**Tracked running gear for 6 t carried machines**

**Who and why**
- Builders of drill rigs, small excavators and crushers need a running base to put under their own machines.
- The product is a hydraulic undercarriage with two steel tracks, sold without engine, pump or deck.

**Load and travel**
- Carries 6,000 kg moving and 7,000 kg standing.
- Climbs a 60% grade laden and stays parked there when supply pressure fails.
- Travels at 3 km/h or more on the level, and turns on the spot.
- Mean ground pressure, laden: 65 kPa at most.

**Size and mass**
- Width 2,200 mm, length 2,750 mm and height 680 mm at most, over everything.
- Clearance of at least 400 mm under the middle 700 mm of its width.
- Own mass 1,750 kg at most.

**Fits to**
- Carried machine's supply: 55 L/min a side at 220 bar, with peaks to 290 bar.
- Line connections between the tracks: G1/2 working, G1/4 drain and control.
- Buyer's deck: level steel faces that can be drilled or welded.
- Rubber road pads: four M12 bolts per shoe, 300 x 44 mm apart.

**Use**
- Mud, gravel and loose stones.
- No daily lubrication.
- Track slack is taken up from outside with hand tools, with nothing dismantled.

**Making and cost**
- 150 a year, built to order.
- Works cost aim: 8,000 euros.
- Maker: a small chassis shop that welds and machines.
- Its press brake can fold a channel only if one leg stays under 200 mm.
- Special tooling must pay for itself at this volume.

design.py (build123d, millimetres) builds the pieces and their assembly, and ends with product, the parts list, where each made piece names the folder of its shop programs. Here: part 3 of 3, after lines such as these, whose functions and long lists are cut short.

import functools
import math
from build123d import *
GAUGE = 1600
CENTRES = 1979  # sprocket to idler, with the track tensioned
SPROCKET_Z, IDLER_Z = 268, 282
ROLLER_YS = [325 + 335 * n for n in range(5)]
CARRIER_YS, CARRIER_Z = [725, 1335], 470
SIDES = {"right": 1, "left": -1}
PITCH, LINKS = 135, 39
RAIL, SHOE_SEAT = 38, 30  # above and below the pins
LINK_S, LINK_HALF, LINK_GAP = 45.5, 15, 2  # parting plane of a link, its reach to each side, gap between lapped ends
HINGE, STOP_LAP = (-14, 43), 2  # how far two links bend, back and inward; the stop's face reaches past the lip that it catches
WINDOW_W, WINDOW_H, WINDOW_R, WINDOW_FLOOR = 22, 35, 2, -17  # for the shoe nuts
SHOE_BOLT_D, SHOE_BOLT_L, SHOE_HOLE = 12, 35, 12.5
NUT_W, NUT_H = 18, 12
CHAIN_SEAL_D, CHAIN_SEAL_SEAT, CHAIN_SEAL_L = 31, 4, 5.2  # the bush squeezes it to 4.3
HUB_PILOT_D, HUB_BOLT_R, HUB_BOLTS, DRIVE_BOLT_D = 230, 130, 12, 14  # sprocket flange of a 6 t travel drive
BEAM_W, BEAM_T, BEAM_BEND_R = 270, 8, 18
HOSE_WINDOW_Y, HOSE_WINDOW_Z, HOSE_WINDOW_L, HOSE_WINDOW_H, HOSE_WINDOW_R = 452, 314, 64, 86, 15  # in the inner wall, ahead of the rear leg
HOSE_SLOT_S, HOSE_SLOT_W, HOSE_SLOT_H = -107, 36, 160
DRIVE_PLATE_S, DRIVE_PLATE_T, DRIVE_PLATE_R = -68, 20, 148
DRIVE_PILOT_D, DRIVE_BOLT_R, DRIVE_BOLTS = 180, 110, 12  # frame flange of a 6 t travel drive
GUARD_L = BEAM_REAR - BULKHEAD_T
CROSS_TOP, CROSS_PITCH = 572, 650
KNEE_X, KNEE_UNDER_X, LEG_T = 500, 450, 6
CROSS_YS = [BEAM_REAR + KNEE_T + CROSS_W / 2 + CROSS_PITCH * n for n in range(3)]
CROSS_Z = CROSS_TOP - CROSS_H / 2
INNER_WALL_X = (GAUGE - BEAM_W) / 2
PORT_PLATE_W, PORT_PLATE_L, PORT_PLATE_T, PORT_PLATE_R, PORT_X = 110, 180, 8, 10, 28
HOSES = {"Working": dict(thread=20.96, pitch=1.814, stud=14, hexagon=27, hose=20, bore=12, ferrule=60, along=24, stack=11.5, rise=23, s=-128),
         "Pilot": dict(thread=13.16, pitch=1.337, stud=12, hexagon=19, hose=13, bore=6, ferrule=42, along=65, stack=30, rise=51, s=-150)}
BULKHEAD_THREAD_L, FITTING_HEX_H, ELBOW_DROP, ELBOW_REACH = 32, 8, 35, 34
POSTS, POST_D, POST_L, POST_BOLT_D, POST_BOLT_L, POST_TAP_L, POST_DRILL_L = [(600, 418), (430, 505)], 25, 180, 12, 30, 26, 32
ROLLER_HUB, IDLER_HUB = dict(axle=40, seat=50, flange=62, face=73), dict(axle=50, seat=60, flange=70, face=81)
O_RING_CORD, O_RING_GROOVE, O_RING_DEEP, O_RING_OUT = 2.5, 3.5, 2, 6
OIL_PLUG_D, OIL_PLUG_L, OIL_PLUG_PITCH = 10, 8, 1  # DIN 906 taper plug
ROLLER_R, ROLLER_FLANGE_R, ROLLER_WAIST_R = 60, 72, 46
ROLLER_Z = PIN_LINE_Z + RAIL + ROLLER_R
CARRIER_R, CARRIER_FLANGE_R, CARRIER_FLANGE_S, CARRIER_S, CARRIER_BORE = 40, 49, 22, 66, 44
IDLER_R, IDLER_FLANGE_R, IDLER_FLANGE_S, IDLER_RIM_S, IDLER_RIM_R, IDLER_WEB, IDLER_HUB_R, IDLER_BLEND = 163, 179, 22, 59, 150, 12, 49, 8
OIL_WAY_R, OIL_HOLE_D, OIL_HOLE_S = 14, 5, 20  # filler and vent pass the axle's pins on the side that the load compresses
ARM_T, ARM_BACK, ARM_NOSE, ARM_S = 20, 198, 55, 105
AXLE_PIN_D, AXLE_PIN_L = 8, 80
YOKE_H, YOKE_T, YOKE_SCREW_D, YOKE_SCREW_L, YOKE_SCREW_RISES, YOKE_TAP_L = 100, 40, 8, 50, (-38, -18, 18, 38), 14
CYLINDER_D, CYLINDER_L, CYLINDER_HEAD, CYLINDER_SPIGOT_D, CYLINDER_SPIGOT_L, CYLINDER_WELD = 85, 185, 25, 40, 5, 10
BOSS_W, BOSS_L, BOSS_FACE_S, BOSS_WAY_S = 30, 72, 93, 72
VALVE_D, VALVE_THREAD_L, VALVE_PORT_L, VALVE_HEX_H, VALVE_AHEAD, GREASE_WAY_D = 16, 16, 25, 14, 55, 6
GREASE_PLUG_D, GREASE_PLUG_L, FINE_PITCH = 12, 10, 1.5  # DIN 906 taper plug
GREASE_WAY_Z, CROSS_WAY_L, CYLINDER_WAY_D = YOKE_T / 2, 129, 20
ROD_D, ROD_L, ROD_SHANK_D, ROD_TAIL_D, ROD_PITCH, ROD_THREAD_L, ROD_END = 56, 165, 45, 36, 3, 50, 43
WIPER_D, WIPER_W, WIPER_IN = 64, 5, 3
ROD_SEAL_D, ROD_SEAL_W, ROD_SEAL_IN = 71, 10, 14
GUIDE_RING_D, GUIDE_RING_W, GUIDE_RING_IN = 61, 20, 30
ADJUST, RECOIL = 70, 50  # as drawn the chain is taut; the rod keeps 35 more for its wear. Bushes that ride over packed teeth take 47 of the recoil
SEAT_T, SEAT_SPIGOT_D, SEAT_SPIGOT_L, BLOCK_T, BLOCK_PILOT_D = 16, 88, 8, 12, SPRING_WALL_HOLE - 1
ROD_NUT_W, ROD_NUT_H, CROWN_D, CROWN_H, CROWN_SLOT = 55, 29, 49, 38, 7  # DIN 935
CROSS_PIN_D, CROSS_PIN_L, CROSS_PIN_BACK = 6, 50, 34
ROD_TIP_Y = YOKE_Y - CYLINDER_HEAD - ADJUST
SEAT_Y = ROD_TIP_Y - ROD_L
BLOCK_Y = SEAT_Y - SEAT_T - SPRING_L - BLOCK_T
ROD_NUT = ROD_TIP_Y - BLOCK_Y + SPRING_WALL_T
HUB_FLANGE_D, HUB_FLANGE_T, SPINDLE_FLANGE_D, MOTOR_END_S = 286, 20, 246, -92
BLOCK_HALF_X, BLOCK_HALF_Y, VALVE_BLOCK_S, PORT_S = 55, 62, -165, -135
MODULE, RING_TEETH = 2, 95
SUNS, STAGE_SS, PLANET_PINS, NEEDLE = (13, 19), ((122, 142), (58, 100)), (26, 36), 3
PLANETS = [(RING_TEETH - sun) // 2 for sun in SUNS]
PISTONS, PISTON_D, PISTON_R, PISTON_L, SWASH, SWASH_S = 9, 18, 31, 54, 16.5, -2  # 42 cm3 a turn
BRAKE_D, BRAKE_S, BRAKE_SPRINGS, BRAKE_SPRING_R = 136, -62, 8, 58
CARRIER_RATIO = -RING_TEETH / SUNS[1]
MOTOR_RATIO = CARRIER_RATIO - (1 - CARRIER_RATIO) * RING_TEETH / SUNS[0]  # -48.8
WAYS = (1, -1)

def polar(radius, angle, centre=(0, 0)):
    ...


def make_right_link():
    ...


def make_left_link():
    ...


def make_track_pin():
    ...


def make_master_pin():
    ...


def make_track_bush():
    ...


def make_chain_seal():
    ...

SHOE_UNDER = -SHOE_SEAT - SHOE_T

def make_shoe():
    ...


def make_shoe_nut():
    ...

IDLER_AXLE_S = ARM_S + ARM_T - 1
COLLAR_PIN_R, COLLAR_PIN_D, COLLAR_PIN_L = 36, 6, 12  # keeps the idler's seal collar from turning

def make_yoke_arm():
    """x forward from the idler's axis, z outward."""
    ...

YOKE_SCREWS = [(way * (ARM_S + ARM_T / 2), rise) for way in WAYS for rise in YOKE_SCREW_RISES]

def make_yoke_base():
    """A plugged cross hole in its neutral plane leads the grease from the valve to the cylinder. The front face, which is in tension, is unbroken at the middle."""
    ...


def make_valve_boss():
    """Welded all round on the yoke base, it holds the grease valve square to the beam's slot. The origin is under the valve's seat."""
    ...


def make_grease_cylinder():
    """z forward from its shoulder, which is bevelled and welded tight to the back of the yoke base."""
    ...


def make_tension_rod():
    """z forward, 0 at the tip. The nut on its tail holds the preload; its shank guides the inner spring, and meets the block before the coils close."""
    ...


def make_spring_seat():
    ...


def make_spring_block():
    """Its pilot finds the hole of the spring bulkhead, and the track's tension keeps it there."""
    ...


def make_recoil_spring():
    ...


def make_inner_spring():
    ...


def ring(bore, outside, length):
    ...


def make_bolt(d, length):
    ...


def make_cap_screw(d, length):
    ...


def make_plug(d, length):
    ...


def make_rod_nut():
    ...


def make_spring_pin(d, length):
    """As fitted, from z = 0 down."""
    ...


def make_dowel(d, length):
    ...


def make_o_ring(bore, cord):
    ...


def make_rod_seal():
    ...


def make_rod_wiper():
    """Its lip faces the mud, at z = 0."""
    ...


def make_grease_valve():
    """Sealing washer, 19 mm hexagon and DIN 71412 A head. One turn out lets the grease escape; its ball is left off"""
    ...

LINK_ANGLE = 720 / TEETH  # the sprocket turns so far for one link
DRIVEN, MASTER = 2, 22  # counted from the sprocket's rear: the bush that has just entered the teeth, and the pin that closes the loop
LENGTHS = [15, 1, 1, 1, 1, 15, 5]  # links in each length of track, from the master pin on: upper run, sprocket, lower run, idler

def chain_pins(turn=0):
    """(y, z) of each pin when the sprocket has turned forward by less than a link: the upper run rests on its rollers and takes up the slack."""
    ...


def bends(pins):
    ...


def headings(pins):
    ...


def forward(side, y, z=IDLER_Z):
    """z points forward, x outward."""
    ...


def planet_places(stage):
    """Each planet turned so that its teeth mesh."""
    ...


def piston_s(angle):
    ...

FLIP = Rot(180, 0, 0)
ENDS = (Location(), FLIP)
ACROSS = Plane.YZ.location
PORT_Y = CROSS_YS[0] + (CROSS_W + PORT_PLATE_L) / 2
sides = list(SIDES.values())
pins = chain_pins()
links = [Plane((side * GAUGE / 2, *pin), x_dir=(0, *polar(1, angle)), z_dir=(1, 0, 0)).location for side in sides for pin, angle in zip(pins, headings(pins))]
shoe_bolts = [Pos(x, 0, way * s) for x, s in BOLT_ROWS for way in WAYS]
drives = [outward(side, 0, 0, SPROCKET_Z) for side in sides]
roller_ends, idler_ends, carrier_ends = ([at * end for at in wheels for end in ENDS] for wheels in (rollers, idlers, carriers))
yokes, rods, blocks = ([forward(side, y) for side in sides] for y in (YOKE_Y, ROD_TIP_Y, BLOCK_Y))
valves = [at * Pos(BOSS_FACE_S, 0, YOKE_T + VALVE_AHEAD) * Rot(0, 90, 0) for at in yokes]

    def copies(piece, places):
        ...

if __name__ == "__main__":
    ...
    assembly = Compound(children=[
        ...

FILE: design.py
        *copies(make_o_ring(IDLER_HUB["axle"] - 2 * O_RING_DEEP, O_RING_CORD), [at * Pos(0, 0, IDLER_HUB["face"] + O_RING_OUT) for at in idler_ends]),  # Idler O-ring
        *copies(make_plug(OIL_PLUG_D, OIL_PLUG_L), [at * Pos(OIL_WAY_R, 0, IDLER_AXLE_S) for at in idler_ends]),  # Idler oil plug
        *copies(make_dowel(COLLAR_PIN_D, COLLAR_PIN_L), [at * Pos(-COLLAR_PIN_R, 0, ARM_S - COLLAR_PIN_L / 2) for at in idler_ends]),  # Collar dowel
        *copies(make_yoke_arm(), [at * Pos(0, 0, ARM_S) for at in idler_ends]),  # Yoke arm
        *copies(make_dowel(AXLE_PIN_D, AXLE_PIN_L), [at * Pos(0, AXLE_PIN_L / 2, ARM_S + ARM_T / 2) * Rot(90, 0, 0) for at in idler_ends]),  # Axle pin
        *copies(make_yoke_base(), yokes),  # Yoke base
        *copies(make_cap_screw(YOKE_SCREW_D, YOKE_SCREW_L), [at * Pos(*place) * FLIP for at in yokes for place in YOKE_SCREWS]),  # Yoke screw
        *copies(make_grease_cylinder(), yokes),  # Grease cylinder
        *copies(make_valve_boss(), [at * Pos(BOSS_FACE_S, 0, YOKE_T) for at in yokes]),  # Valve boss
        *copies(make_grease_valve(), valves),  # Grease valve
        *copies(make_plug(GREASE_PLUG_D, GREASE_PLUG_L), [at * Pos(ARM_S + ARM_T, 0, GREASE_WAY_Z) * Rot(0, 90, 0) for at in yokes]),  # Grease way plug
        *copies(make_rod_seal(), [at * Pos(0, 0, ROD_SEAL_IN - CYLINDER_L) for at in yokes]),  # Rod seal
        *copies(make_rod_wiper(), [at * Pos(0, 0, WIPER_IN - CYLINDER_L) for at in yokes]),  # Rod wiper
        *copies(ring(ROD_D, GUIDE_RING_D, GUIDE_RING_W), [at * Pos(0, 0, GUIDE_RING_IN - CYLINDER_L) for at in yokes]),  # Guide ring
        *copies(make_tension_rod(), rods),  # Tension rod
        *copies(make_spring_seat(), [forward(side, SEAT_Y) * FLIP for side in sides]),  # Spring seat
        *copies(make_recoil_spring(), [at * Pos(0, 0, BLOCK_T) for at in blocks]),  # Recoil spring
        *copies(make_inner_spring(), [at * Pos(0, 0, BLOCK_T + SEAT_SPIGOT_L) for at in blocks]),  # Inner spring
        *copies(make_spring_block(), blocks),  # Spring block
        *copies(make_rod_nut(), [at * Pos(0, 0, -ROD_NUT) * FLIP for at in rods]),  # Rod nut
        *copies(make_spring_pin(CROSS_PIN_D, CROSS_PIN_L), [at * Pos(CROSS_PIN_L / 2, 0, -ROD_NUT - CROSS_PIN_BACK) * ACROSS for at in rods]),  # Cross pin

        *copies(make_right_link(), [at * Pos(0, 0, LINK_S) for at in links]),  # Right link
        *copies(make_left_link(), [at * Pos(0, 0, -LINK_S) for at in links]),  # Left link
        *copies(make_track_bush(), links),  # Track bush
        *copies(make_track_pin(), [at for n, at in enumerate(links) if n % LINKS != MASTER]),  # Track pin
        *copies(make_master_pin(), [at * end for at, end in zip(links[MASTER::LINKS], ENDS)]),  # Master pin
        *copies(make_chain_seal(), [at * Pos(PITCH, 0) * end * Pos(0, 0, LINK_S + LINK_GAP / 2 + CHAIN_SEAL_SEAT) for at in links for end in ENDS]),  # Chain seal
        *copies(make_shoe(), links),  # Shoe
        *copies(make_bolt(SHOE_BOLT_D, SHOE_BOLT_L), [at * place * Pos(0, SHOE_UNDER) * Rot(90, 0, 0) for at in links for place in shoe_bolts]),  # Shoe bolt
        *copies(make_shoe_nut(), [at * place * Pos(0, WINDOW_FLOOR) * Rot(-90, 0, 0) for at in links for place in shoe_bolts]),  # Shoe nut
    ])

    # ============================================================ Product

    def of(unit, counts):
        """The copies in one of several equal units (a side, a roller, a link), from the number of each piece in it."""
        return [f"{name}-{unit * count + n + 1}" for name, count in counts.items() for n in range(count)]

    def one(name, index):
        return f"{name}-{index + 1}"

    def pin_in(track, link):
        """The pin that runs in this link's bush."""
        link %= LINKS
        return one("Master pin", track) if link == MASTER else one("Track pin", track * (LINKS - 1) + link - (link > MASTER))

    def made(material, finish, *names):
        return {name: {"folder": name.lower().replace(" ", "_"), "material": material, "finish": finish} for name in names}

    def bought(name, material, finish, grams, *threads):
        return {"bought": name, "material": material, "finish": finish, "grams": grams, **({"threads": list(threads)} if threads else {})}

    def thread(male, d, pitch, start, end):
        return {"male": male, "d": d, "pitch": pitch, "from": list(start), "to": list(end)}

    def tapped_circle(radius, count, start, end):
        return [thread(False, DRIVE_BOLT_D, 2, (*polar(radius, 360 * n / count), start), (*polar(radius, 360 * n / count), end)) for n in range(count)]

    S355, ALLOY, CASE = "structural steel S355", "alloy steel 42CrMo4", "case-hardening steel 16MnCr5"
    SCALE, TUBE, BLACK, TRACK = "#6b6054 steel", "#8f8d8f steel", "#28282a paint", "#48484b paint"
    DRIVE = "two-speed hydraulic travel drive, 42 cm3 piston motor with brake and 48.8:1 planetary reducer, 6 t class"
    FACE_SEAL = "floating face seal 64 x 84 x 20, matched pair of iron rings on nbr tori"

    def drive_part(grams, finish="steel", material="steel", threads=()):
        return bought(DRIVE, material, finish, grams, *threads)

    pieces = {
        **made(S355, SCALE, "Right side beam", "Left side beam", "Beam skirt", "Rear bulkhead", "Drive plate", "Motor guard", "Beam rib", "Drive web", "Spring bulkhead", "Nose rib", "Nose doubler", "Idler guide", "Upper guide", "Roller saddle", "Carrier bracket"),
        **made(S355, TUBE, "Crossbeam", "Knee diaphragm", "Knee plate", "Knee sleeve", "Leg top plate", "Leg bottom plate", "Port plate", "Hose roof", "Guard post", "Trough floor", "Trough front", "Trough rear"),
        **made(S355, BLACK, "Yoke arm", "Yoke base", "Valve boss", "Grease cylinder", "Spring seat", "Spring block", "Roller cover", "Idler collar"),
        **made(ALLOY, BLACK, "Sprocket", "Idler", "Roller half", "Roller spigot half", "Carrier shell", "Right link", "Left link"),
        **made(ALLOY, TRACK, "Shoe"),
        **made(ALLOY, "steel", "Roller axle", "Idler axle", "Carrier axle", "Carrier sleeve"),
        **made(ALLOY, "chrome", "Tension rod"),
        **made(CASE, "blackened steel", "Track bush", "Track pin", "Master pin"),
        **made("phosphor bronze", "bronze", "Bronze bush", "Idler bush"),
        **made("spring steel", BLACK, "Recoil spring", "Inner spring"),
        "Drive spindle": drive_part(11600, BLACK, "ductile iron", tapped_circle(DRIVE_BOLT_R, DRIVE_BOLTS, DRIVE_PLATE_S, DRIVE_PLATE_S + HUB_FLANGE_T)),
        "Valve block": drive_part(8200, BLACK, "ductile iron", [thread(False, hose["thread"], hose["pitch"], (BLOCK_HALF_X, way * hose["rise"], hose["s"]), (BLOCK_HALF_X - hose["stud"] - 3, way * hose["rise"], hose["s"])) for hose in HOSES.values() for way in WAYS]),
        "Drive hub": drive_part(12600, BLACK, "ductile iron", tapped_circle(HUB_BOLT_R, HUB_BOLTS, 0, -HUB_FLANGE_T)),
        "Ring gear": drive_part(9800, BLACK), "Drive cover": drive_part(3500, "#3a3a3c paint", "ductile iron"), "Rating plate": drive_part(5, "aluminium", "aluminium"),
        "Valve plate": drive_part(165, "bronze", "bronze"), "Swash plate": drive_part(1220), "Motor rotor": drive_part(2580), "Motor piston": drive_part(100),
        "Motor bearing": drive_part(70), "Motor shaft seal": drive_part(8, "black rubber", "rubber"), "Brake piston": drive_part(1350), "Brake spring": drive_part(8),
        "Hub bearing inner ring": drive_part(1000), "Hub bearing outer ring": drive_part(760), "Turning hub seal": drive_part(350, "blackened steel"), "Fixed hub seal": drive_part(350, "blackened steel"),
        "Fixed carrier": drive_part(6000), "First carrier": drive_part(2000), "First planet": drive_part(690), "Second planet": drive_part(1000),
        "First needle bearing": drive_part(35), "Second needle bearing": drive_part(95),
        **{f"{half} face seal": bought(FACE_SEAL, "cast iron", "blackened steel", 75) for half in ("Turning", "Fixed")},
        **{f"{half} seal torus": bought(FACE_SEAL, "rubber NBR", "black rubber", 10) for half in ("Turning", "Fixed")},
        "Carrier shim": bought("shim ring DIN 988 25 x 35 x 1", "steel", "steel", 4),
        **{f"{place} trim": bought("U-section edge trim, nbr, cut to length", "rubber", "black rubber", 25) for place in ("Slot", "Window")},
        **{name: bought("taper screw plug DIN 906 M10 x 1", "steel", "zinc steel", 4, thread(True, OIL_PLUG_D, OIL_PLUG_PITCH, (0, 0, -OIL_PLUG_L), (0, 0, 0))) for name in ("Oil plug", "Idler oil plug")},
        "Grease way plug": bought("taper screw plug DIN 906 M12 x 1.5", "steel", "zinc steel", 7, thread(True, GREASE_PLUG_D, FINE_PITCH, (0, 0, -GREASE_PLUG_L), (0, 0, 0))),
        "Cover pin": bought("slotted spring pin ISO 8752 8 x 50, heavy duty, 42.76 kN", "spring steel", "blackened steel", 11),
        "Cross pin": bought("slotted spring pin ISO 8752 6 x 50, heavy duty, 26.04 kN", "spring steel", "blackened steel", 7),
        "Rod nut": bought("castle nut DIN 935 M36 x 3, class 8", "steel", "blackened steel", 410, thread(False, ROD_TAIL_D, ROD_PITCH, (0, 0, 0), (0, 0, CROWN_H))),
        "Rod wiper": bought("rod wiper 56 x 64 x 5, polyurethane", "rubber", "blue plastic", 4),
        "Guide ring": bought("split rod guide ring 56 x 61 x 20, acetal", "acetal (POM)", "white plastic", 13),
        "Chain seal": bought("track pin seal 24 x 31 x 5.2, polyurethane", "rubber", "black rubber", 2),
        "Shoe bolt": bought("track shoe bolt M12 x 1.5 x 35, class 12.9", "steel", TRACK, 45, thread(True, SHOE_BOLT_D, 1.5, (0, 0, -SHOE_BOLT_L), (0, 0, -10))),
        "Shoe nut": bought("square track nut M12 x 1.5, class 12", "steel", "blackened steel", 18, thread(False, SHOE_BOLT_D, 1.5, (0, 0, 0), (0, 0, NUT_H))),
        "Carrier seal": bought("rotary shaft seal 35 x 52 x 7, type A, nbr", "rubber", "black rubber", 18),
        "Rod seal": bought("hydraulic rod seal 56 x 71 x 10, polyurethane u-cup, 400 bar", "rubber", "blue plastic", 15),
        "Grease valve": bought("track adjuster grease valve M16 x 1.5, DIN 71412 head, 400 bar", "steel", "zinc steel", 55, thread(True, VALVE_D, FINE_PITCH, (0, 0, -VALVE_THREAD_L), (0, 0, 0))),
        "Carrier bearing inner ring": {"bought": "BEARING 6205"}, "Carrier bearing outer ring": {"bought": "BEARING 6205"},
        "Axle O-ring": {"bought": "ORING 36x2.5"}, "Idler O-ring": {"bought": "ORING 46x2.5"},
        "Collar dowel": {"bought": "ISO2338 6x12"}, "Axle pin": {"bought": "ISO2338 8x80"},
        # Cap screws are class 12.9 and hexagon bolts 10.9; all are torqued, with thread-locking compound
        **{name: {"bought": size, "finish": "blackened steel"} for name, size in {
            "Drive washer": "ISO7089 M14", "Drive screw": "ISO4762 M14x40", "Sprocket screw": "ISO4762 M14x35", "Roller washer": "ISO7089 M16", "Roller bolt": "ISO4017 M16x30",
            "Carrier washer": "ISO7089 M12", "Carrier bolt": "ISO4017 M12x30", "Yoke screw": "ISO4762 M8x50",
            "Guard washer": "ISO7089 M12", "Guard bolt": "ISO4017 M12x30"}.items()},
    }
    for (kind, hose), size, grams in zip(HOSES.items(), ("G1/2, DN12", "G1/4, DN6"), ((230, 18, 200, 190), (110, 11, 85, 75))):
        d, pitch = hose["thread"], hose["pitch"]
        pieces[f"{kind} elbow"] = bought(f"hydraulic bulkhead elbow, male, 60 degree cones {size}, 400 bar", "steel", "zinc steel", grams[0], thread(True, d, pitch, (0, 0, 0), (0, 0, BULKHEAD_THREAD_L)),
                                         thread(True, d, pitch, (ELBOW_REACH - hose["stud"], 0, -ELBOW_DROP), (ELBOW_REACH, 0, -ELBOW_DROP)))
        pieces[f"{kind} hose union"] = bought(f"hydraulic hose end with swivel nut {size}, 400 bar", "steel", "zinc steel", grams[3], thread(False, d, pitch, (0, 0, 2 - hose["stud"]), (0, 0, 0)))
        pieces[f"{kind} elbow nut"] = bought(f"bulkhead lock nut {size}", "steel", "zinc steel", grams[1], thread(False, d, pitch, (0, 0, 0), (0, 0, FITTING_HEX_H)))
        pieces[f"{kind} hose end"] = bought(f"hydraulic swivel hose end, male {size}, 400 bar", "steel", "blackened steel", grams[2], thread(True, d, pitch, (0, 0, -hose["stud"]), (0, 0, 0)))

    bodies, joins, joints, couples, followers, stops, loops, springs, cables, motors, order = {"frame": []}, [], [], [], [], [], [], [], [], [], []
    X, Y, Z = [1, 0, 0], [0, 1, 0], [0, 0, 1]
    AHEAD = [-1, 0, 0]  # a wheel that turns about this axis rolls forward

    def put(names, way, travel=100, **more):
        return {"put": [names] if isinstance(names, str) else names, "from": list(way), "travel": travel, **more}

    def times(way, factor):
        return [factor * v for v in way]

    def weld(piece, *others):
        joins.extend([piece, other, "weld"] for other in others)  # MAG fillet welds; the skirts and the roller halves are butt-welded

    def wheel(name, on, parts, at):
        bodies[name] = parts
        joints.append({"name": name, "type": "hinge", "on": on, "moves": name, "at": list(at), "axis": AHEAD})

    def oiled_hub(index, axle, bushes, o_rings, shells, cups, out):
        """The bushes, axle, seals and covers of a roller or idler: those that turn, those that stay, and the steps."""
        ways, turning, staying = (out, times(out, -1)), [*bushes], [axle, *o_rings, *cups]
        steps = [*(put(bush, way) for bush, way in zip(bushes, ways)), put(axle, out, 260)]
        for end, bush, o_ring, shell, cup, way in zip((2 * index, 2 * index + 1), bushes, o_rings, shells, cups, ways):
            inner, outer = (of(end, {f"{half} face seal": 1, f"{half} seal torus": 1}) for half in ("Turning", "Fixed"))
            joins.extend([[bush, shell, "press"], [inner[1], shell, "press"], [outer[1], cup, "press"]])
            steps += [put(o_ring, way), put(inner + outer, way), put(cup, way)]
            turning += inner
            staying += outer
        return turning, staying, steps

    # ---- The welded frame. Its jig has a dummy axle at each roller, which lines up wall, skirt and saddles, and a dummy yoke for the lower guides.
    # The drives' seats are faced, bored and drilled after welding.
    trims = []
    for i, (hand, side) in enumerate(SIDES.items()):
        beam, out = f"{hand.capitalize()} side beam-1", times(X, side)
        skirt, bulkhead, plate, guard = of(i, {"Beam skirt": 1, "Rear bulkhead": 1, "Drive plate": 1, "Motor guard": 1})
        ribs, guides, saddles, brackets = (of(i, counts) for counts in ({"Beam rib": 1, "Spring bulkhead": 1, "Nose rib": 1}, {"Idler guide": 2, "Upper guide": 2}, {"Roller saddle": 10}, {"Carrier bracket": 4}))
        on_skirt = [guides[1 - i], *saddles[1 - i::2]]
        weld(beam, skirt, bulkhead, *ribs, *brackets, *(piece for piece in guides + saddles if piece not in on_skirt))
        weld(skirt, bulkhead, *ribs, *on_skirt)
        weld(ribs[-1], *guides)
        weld(one("Nose doubler", i), beam, *guides[2:])
        weld(bulkhead, plate, guard)
        weld(plate, guard)
        weld(one("Drive web", i), beam, bulkhead, ribs[0])
        order.append({"group": f"{hand} side frame", "steps": [
            {"put": [beam]}, put(skirt, times(Z, -1), 150), put(ribs, times(Z, -1), 320), put(one("Drive web", i), times(Z, -1), 320), put(guides, Y, 400), put(one("Nose doubler", i), Y, 420),
            put(saddles, times(Z, -1)), put(brackets, Z), put(bulkhead, times(Y, -1)), put(plate, times(Y, -1)), put(guard, times(Y, -1), 400)]})
        trims += [put(one("Slot trim", i), times(Y, -1), 40), put(one("Window trim", i), out, 20)]
    order += [{"put": ["@right side frame"]}, put("@left side frame", times(X, -1))]
    decks = of(0, {"Crossbeam": len(CROSS_YS)})

    for n, tube in enumerate(decks):
        steps = [{"put": [tube]}]
        for i, (hand, side) in enumerate(SIDES.items()):
            diaphragm, rear, front, top, bottom, eye = of(2 * n + i, {"Knee diaphragm": 1, "Knee plate": 2, "Leg top plate": 1, "Leg bottom plate": 1, "Knee sleeve": 1})
            weld(tube, diaphragm, rear, front, top, bottom)
            weld(f"{hand.capitalize()} side beam-1", rear, front, top, bottom)
            weld(top, rear, front)
            weld(bottom, rear, front)
            weld(eye, rear, front)
            steps += [put(diaphragm, times(X, side)), put(rear, times(Y, -1)), put(front, Y), put(bottom, times(X, side), 330), put(top, times(X, side), 330), put(eye, Y, 200)]
        order += [{"group": f"arch {n + 1}", "steps": steps}, put(f"@arch {n + 1}", Z, 350)]
    weld(decks[0], "Port plate-1")
    for i in range(len(sides)):
        weld(one("Knee plate", 2 * i + 1), one("Hose roof", i), *of(i, {"Guard post": len(POSTS)}))
    order += [put("Port plate-1", Y), put(of(0, {"Hose roof": 2, "Guard post": 2 * len(POSTS)}), Y), *trims]

    for i, (hand, side) in enumerate(SIDES.items()):
        x, out, inward = side * GAUGE / 2, times(X, side), times(X, -side)
        # ---- Bottom rollers
        for n, y in enumerate(ROLLER_YS):
            k, name = 5 * i + n, f"{hand} roller {n + 1}"
            halves, plug = of(k, {"Roller half": 1, "Roller spigot half": 1}), one("Oil plug", k)
            bushes, o_rings, covers, locks, rings, bolts = (of(k, {piece: 2}) for piece in ("Bronze bush", "Axle O-ring", "Roller cover", "Cover pin", "Roller washer", "Roller bolt"))
            turning, _, steps = oiled_hub(k, one("Roller axle", k), bushes, o_rings, halves, covers, out)
            weld(*halves)
            joins += [[lock, piece, "press"] for lock, cover in zip(locks, covers) for piece in (cover, one("Roller axle", k))]
            wheel(name, "frame", [*halves, plug, *turning], (x, y, ROLLER_Z))
            order += [{"group": name, "steps": [{"put": halves[:1]}, put(halves[1], inward), *steps, put(locks, Y), put(plug, Y)]}, put(f"@{name}", times(Z, -1), 150),
                      put(rings[0], out), put(bolts[0], out), put(rings[1], inward), put(bolts[1], inward)]
        # ---- Carrier rollers
        for n, y in enumerate(CARRIER_YS):
            k, name = 2 * i + n, f"{hand} carrier {n + 1}"
            shell, axle = of(k, {"Carrier shell": 1, "Carrier axle": 1})
            wheel(name, "frame", [shell] + of(k, {"Carrier bearing outer ring": 2, "Carrier seal": 2}), (x, y, CARRIER_Z))
            steps, fixing = [{"put": [shell]}, put(axle, out, 220)], []
            for end, way in ((2 * k, out), (2 * k + 1, inward)):
                inner, outer, seal, sleeve, shim, washer, bolt = (one(f"Carrier {piece}", end) for piece in ("bearing inner ring", "bearing outer ring", "seal", "sleeve", "shim", "washer", "bolt"))
                joins += [[outer, shell, "press"], [seal, shell, "press"]]
                steps += [put([inner, outer], way, 110), put(seal, way), put(sleeve, way), put(shim, way)]
                fixing += [put(washer, way), put(bolt, way)]
            order += [{"group": name, "steps": steps}, put(f"@{name}", Z), *fixing]

        # ---- Travel drive and sprocket
        axis, sprocket = (x, 0, SPROCKET_Z), f"{hand} sprocket"
        fixed = of(i, {"Drive spindle": 1, "Valve block": 1, "Rating plate": 1, "Valve plate": 1, "Swash plate": 1, "Motor bearing": 2, "Motor shaft seal": 1, "Brake piston": 1, "Brake spring": BRAKE_SPRINGS,
                       "Hub bearing inner ring": 2, "Fixed carrier": 1, "Fixed hub seal": 1})
        hub = of(i, {"Drive hub": 1, "Ring gear": 1, "Drive cover": 1, "Hub bearing outer ring": 2, "Turning hub seal": 1})
        rotor, carrier, gear = of(i, {"Motor rotor": 1, "First carrier": 1, "Ring gear": 1})
        wheel(sprocket, "frame", hub + of(i, {"Sprocket": 1, "Sprocket screw": HUB_BOLTS}), axis)
        wheel(f"{hand} motor", "frame", [rotor], axis)
        wheel(f"{hand} planet carrier", "frame", [carrier], axis)
        couples.append({"follows": f"{hand} motor", "drive": sprocket, "ratio": MOTOR_RATIO, "between": [rotor, one("Drive cover", i)], "unit": True})
        gearing = [rotor, carrier]
        for stage, (word, on, ratio) in enumerate((("First", f"{hand} planet carrier", 1 - CARRIER_RATIO), ("Second", "frame", 1))):
            for n, place in enumerate(planet_places(stage)):
                name, parts = f"{hand} {word.lower()} planet {n + 1}", of(3 * i + n, {f"{word} planet": 1, f"{word} needle bearing": 1})
                wheel(name, on, parts, (drives[i] * place).position)
                couples.append({"follows": name, "drive": sprocket, "ratio": ratio * RING_TEETH / PLANETS[stage], "between": [parts[0], gear], "unit": True})
                gearing += parts
        couples.append({"follows": f"{hand} planet carrier", "drive": f"{hand} second planet 1", "ratio": -PLANETS[1] / SUNS[1], "between": [carrier, one("Second planet", 3 * i)], "unit": True})
        for n, piston in enumerate(of(i, {"Motor piston": PISTONS})):
            name, s = f"{hand} piston {n + 1}", piston_s(360 * n / PISTONS)
            bodies[name] = [piston]
            joints.append({"name": name, "type": "slide", "on": f"{hand} motor", "moves": name, "at": list((drives[i] * Pos(*polar(PISTON_R, 360 * n / PISTONS), s)).position), "axis": out,
                           "range": [piston_s(0) - s - 0.5, piston_s(180) - s + 0.5]})
            followers.append({"joint": name, "between": [piston, one("Swash plate", i)], "toward": 1})
            gearing.append(piston)
        # 42 cm3 x 220 bar x 48.8 x 0.88 efficiency, at 27 rpm; the peak is at the 290 bar of the crossover valves.
        # The speed is the 48 rpm of the high range, in which the swash plate tips and the torque is 0.56 of this
        motors.append({"joint": sprocket, "by": [fixed[0], hub[0]], "rated": 6300, "peak": 8330, "speed": 288, "brake": True})
        order += [put(fixed + hub + gearing, out, 300), put(of(i, {"Drive washer": DRIVE_BOLTS}), inward), put(of(i, {"Drive screw": DRIVE_BOLTS}), inward, 300),
                  put(one("Sprocket", i), out, 200), put(of(i, {"Sprocket screw": HUB_BOLTS}), out, 160)]

        # ---- Recoil spring
        rod, seat, spring, inner_spring, block, nut, cross_pin = of(i, {"Tension rod": 1, "Spring seat": 1, "Recoil spring": 1, "Inner spring": 1, "Spring block": 1, "Rod nut": 1, "Cross pin": 1})
        back = times(Y, -1)
        bodies[f"{hand} rod"] = [rod, seat, nut, cross_pin]
        joins.append([cross_pin, rod, "press"])
        joints.append({"name": f"{hand} recoil", "type": "slide", "on": "frame", "moves": f"{hand} rod", "at": [x, BLOCK_Y, IDLER_Z], "axis": Y, "range": [-RECOIL, 0]})
        stops += [{"joint": f"{hand} recoil", "at": at, "between": [piece, block]} for at, piece in ((-RECOIL, rod), (0, nut))]
        springs += [{"copy": coil, "from": ["frame", [x, BLOCK_Y + BLOCK_T + step, IDLER_Z]], "to": [f"{hand} rod", [x, SEAT_Y - SEAT_T - step, IDLER_Z]]} for coil, step in ((spring, 0), (inner_spring, SEAT_SPIGOT_L))]
        order += [{"group": f"{hand} spring pack", "steps": [{"put": [rod]}, *(put(piece, back, 640) for piece in (seat, inner_spring, spring)), put(block, back), put(nut, back), put(cross_pin, out)]},
                  put(f"@{hand} spring pack", Y, 1200)]

        # ---- Idler in its yoke, on the grease cylinder
        idler, axle, base, boss, cylinder, valve = of(i, {"Idler": 1, "Idler axle": 1, "Yoke base": 1, "Valve boss": 1, "Grease cylinder": 1, "Grease valve": 1})
        bushes, o_rings, collars, plugs = (of(i, {f"Idler {piece}": 2}) for piece in ("bush", "O-ring", "collar", "oil plug"))
        packing = of(i, {"Guide ring": 1, "Rod seal": 1, "Rod wiper": 1})
        turning, staying, steps = oiled_hub(10 + i, axle, bushes, o_rings, (idler, idler), collars, out)
        bodies[f"{hand} yoke"] = [base, boss, cylinder, valve, one("Grease way plug", i), *packing, *plugs, *staying] + of(i, {"Collar dowel": 2, "Yoke arm": 2, "Axle pin": 2, "Yoke screw": len(YOKE_SCREWS)})
        weld(base, cylinder, boss)
        joins += [[piece, cylinder, "snap"] for piece in packing]  # folded, and let spring into their grooves
        for end, way in ((2 * i, out), (2 * i + 1, inward)):
            collar, dowel, arm, pin = (one(piece, end) for piece in ("Idler collar", "Collar dowel", "Yoke arm", "Axle pin"))
            joins += [[dowel, collar, "press"], [pin, arm, "press"]]
            steps += [put(dowel, way), put(arm, way), put(pin, Z)]
        steps += [put(plugs[0], out), put(plugs[1], inward)]
        # Grease trapped behind the valve holds the setting, at up to 365 bar. The range ends at the new, taut chain; a worn one lets it go 35 further
        joints.append({"name": f"{hand} adjuster", "type": "slide", "on": f"{hand} rod", "moves": f"{hand} yoke", "at": [x, ROD_TIP_Y, IDLER_Z], "axis": Y, "range": [-ADJUST, 0], "holds_by": "load"})
        stops += [{"joint": f"{hand} adjuster", "at": -ADJUST, "between": [cylinder, rod]}, {"joint": f"{hand} adjuster", "at": 0, "between": [idler, one("Right link", LINKS * i + 19)]}]
        wheel(f"{hand} idler", f"{hand} yoke", [idler] + turning, (x, CENTRES, IDLER_Z))
        order += [{"group": f"{hand} cylinder", "steps": [{"put": [base]}, put(cylinder, back), put(boss, Y), *(put(piece, back) for piece in packing), put(one("Grease way plug", i), out)]},
                  {"group": f"{hand} idler", "steps": [{"put": [idler]}, *steps, put(f"@{hand} cylinder", back), put(of(i, {"Yoke screw": len(YOKE_SCREWS)}), back)]},
                  put(f"@{hand} idler", Y, 520), put(valve, out)]

        # ---- Track: each link hangs on its neighbour.
        for n, bend in enumerate(bends(pins)):
            k, name, before = LINKS * i + n, f"{hand} link {n + 1}", f"{hand} link {(n - 1) % LINKS + 1}"
            right, left, bush = of(k, {"Right link": 1, "Left link": 1, "Track bush": 1})
            bodies[name] = [right, left, bush, pin_in(i, n + 1)] + of(k, {"Chain seal": 2, "Shoe": 1, "Shoe bolt": 4, "Shoe nut": 4})
            joins += [[inner, link, "press"] for inner in (bush, pin_in(i, n + 1)) for link in (right, left)]
            hinge = {"type": "hinge", "at": [x, *pins[n]], "limp": True}
            if n == DRIVEN:
                joints.append({"name": f"{hand} mesh", "on": sprocket, "moves": name, "axis": X, "range": [-25, 9], **hinge})
            if n == MASTER:
                loops.append({"between": [before, name], "at": hinge["at"], "axis": X})
            else:
                ends = {"on": before, "moves": name, "axis": X} if DRIVEN < n < MASTER else {"on": name, "moves": before, "axis": AHEAD}
                joints.append({"name": f"{hand} pin {n + 1}", "range": [round(limit - bend, 1) for limit in HINGE], **ends, **hinge})
        first, last_shoes = MASTER, []
        for length in LENGTHS:
            places = [n % LINKS for n in range(first, first + length)]
            away = [[0, *polar(1, headings(pins)[n] - 90)] for n in places]
            numbers, name = [LINKS * i + n for n in places], f"{hand} track from link {places[0] + 1}"
            steps = [{"put": [one("Track bush", k) for k in numbers]}]
            for k in reversed(numbers):
                steps += [put(one(piece, index), way, 60) for way, link, end in ((X, "Right link", 0), (times(X, -1), "Left link", 1)) for piece, index in (("Chain seal", 2 * k + end), (link, k))]
            if length > 1:
                steps.append(put([pin_in(i, n) for n in places[1:]], out, 140))
            nuts = [nut for k in numbers for nut in of(k, {"Shoe nut": 4})]
            steps += [put(nuts[::2], X, 40), put(nuts[1::2], times(X, -1), 40)]
            for k, way in zip(numbers, away):
                on_sprocket = (k + 5 - DRIVEN) % LINKS < 5  # these shoes go on when the chain is closed
                (last_shoes if on_sprocket else steps).extend([put(one("Shoe", k), way, 200), put(of(k, {"Shoe bolt": 4}), way, 200)])
            order += [{"group": name, "steps": steps}, put(f"@{name}", [sum(v) / length for v in zip(*away)], 300)]
            if first != MASTER:
                order.append(put(pin_in(i, first), out, 270))
            first += length
        order += [put(pin_in(i, MASTER), out, 270), *last_shoes]

    # ---- Hydraulic lines. The carried machine has pump, tank, filter, relief and travel valves, and its emergency stop cuts the flow; the brakes close without pressure.
    # The hoses are compact, sheathed two-wire ones, which bend to a radius of 80.
    # For each drive, from the port plate: A and B, DN12, 55 L/min at 220 bar; case drain, DN6, under 3 bar; speed pilot, DN6, 35 bar. There is nothing electric.
    # Each hose unscrews by itself at both ends. It passes the bulkhead's slot and the wall's window, which a hand reaches from under the beam, and runs from there in the trough, which comes off downward with four bolts.
    for side in sides:
        for hose in HOSES.values():
            for way in WAYS:
                stack, along = way * hose["stack"], -way * hose["along"]
                route = [((GAUGE / 2 + hose["s"], BLOCK_HALF_X + hose["ferrule"], SPROCKET_Z + way * hose["rise"]), (0, 1, 0)),
                         ((GAUGE / 2 + HOSE_SLOT_S, GUARD_L, SPROCKET_Z + 8 + 1.4 * stack), (0, 1, 0.15)),
                         ((GAUGE / 2 + HOSE_SLOT_S, HOSE_WINDOW_Y - 75, HOSE_WINDOW_Z - 14 + stack), (0, 1, 0.16)),
                         ((INNER_WALL_X + BEAM_T / 2, HOSE_WINDOW_Y, HOSE_WINDOW_Z + stack), (-0.62, 0.75, 0.2)),
                         ((INNER_WALL_X - 85, PORT_Y + along / 8, HOSE_WINDOW_Z + 32 + stack), (-1, along / 250, 0.55)),
                         ((KNEE_UNDER_X - 60, PORT_Y + 0.8 * along, CROSS_Z - ELBOW_DROP - 22 + stack / 2), (-1, along / 500, 0.3)),
                         ((PORT_X + ELBOW_REACH + hose["ferrule"], PORT_Y + along, CROSS_Z - ELBOW_DROP), (-1, 0, 0))]
                cables.append({"d": hose["hose"], "finish": "black rubber", "through": [["frame", *([side * v[0], *v[1:]] for v in point)] for point in route]})
    order += [put(of(0, {f"{kind} {part}": 4}), way, 60) for kind in HOSES for part, way in (("elbow", times(Z, -1)), ("elbow nut", Z))]
    for kind in HOSES:
        for i, side in enumerate(sides):
            order += [{"put": of(i, {f"{kind} hose end": 2}), "path": [times(Y, 20), times(X, -300 * side)]}, put(of(i, {f"{kind} hose union": 2}), times(X, side), 30)]
    weld("Trough floor-1", "Trough front-1", "Trough rear-1")
    order += [{"group": "hose guard", "steps": [{"put": ["Trough floor-1"]}, put("Trough front-1", Y), put("Trough rear-1", times(Y, -1))]}, put("@hose guard", times(Z, -1), 180),
              put(of(0, {"Guard washer": 2 * len(POSTS)}), Y), put(of(0, {"Guard bolt": 2 * len(POSTS)}), Y)]

    STEPS = 6

    def pose(*counts):
        """The machine when its right and left track have each run so many steps."""
        move, runs = {}, []
        for hand, count in zip(SIDES, counts):
            whole, rest = divmod(count, STEPS)
            now, turn = chain_pins(rest * LINK_ANGLE / STEPS), count * LINK_ANGLE / STEPS
            now = now[-whole:] + now[:-whole]
            run = pins[LINKS // 4][0] - now[LINKS // 4][0]
            move |= {f"{hand} sprocket": turn, f"{hand} mesh": (headings(now)[DRIVEN] - headings(pins)[DRIVEN] + turn + 180) % 360 - 180, f"{hand} idler": math.degrees(run / (IDLER_R + RAIL))}
            move |= {f"{hand} roller {n + 1}": math.degrees(run / ROLLER_R) for n in range(5)} | {f"{hand} carrier {n + 1}": -math.degrees(run / CARRIER_R) for n in range(2)}
            move |= {f"{hand} pin {n + 1}": after - before for n, (before, after) in enumerate(zip(bends(pins), bends(now))) if n != MASTER}
            runs.append(run)
        return {"move": {**{joint: round(value, 4) for joint, value in move.items()}, "roll": round(sum(runs) / 2, 2)}, "seconds": 1 / 12, "steady": True}

    travel = [(n, n) for n in (*range(1, 25), *range(23, 11, -1))] + [(12 + n, 12 - n) for n in (*range(1, 13), *range(11, -1, -1))] + [(n, n) for n in range(11, -1, -1)]

    product = {
        "name": "Hydraulic steel-track undercarriage, 6 t", "yearly": 150, "pieces": pieces, "bodies": bodies, "joins": joins, "joints": joints, "couples": couples, "followers": followers, "stops": stops, "loops": loops,
        "springs": springs, "cables": cables, "drives": motors, "order": order,
        "rolls": {"along": Y, "wheels": []},  # the sprockets move it by the chains, whose shoes stand still on the ground; no wheel touches the floor
        "show": [pose(*counts) for counts in travel],
        "tools": [{"on": decks[1], "at": [0, CROSS_YS[1], CROSS_TOP], "payload_kg": 6000}],
        "carries": [{"on": decks, "newtons": 68700}],
        "spec": {"size": [2000, 2470, 600], "grams": 1575000,
                 "mates": [["Working elbow-1", "G1/2"], ["Pilot elbow-1", "G1/4"]],
                 "loads": [{"on": "Idler-1", "newtons": 90000, "way": times(Y, -1)}, {"on": "Roller half-3", "newtons": 37000, "way": Z},  # the springs at full recoil; half the laden machine on one roller
                           {"joint": "right sprocket", "newton_metres": 8330}, {"in": "Grease cylinder-1", "bar": 365}],
                 "flows": [{"of": "grease", "bar": 365, "in": list((valves[0] * Pos(0, 0, VALVE_HEX_H / 2)).position), "out": [GAUGE / 2, ROD_TIP_Y + 10, IDLER_Z], "bore": 5}]},
    }
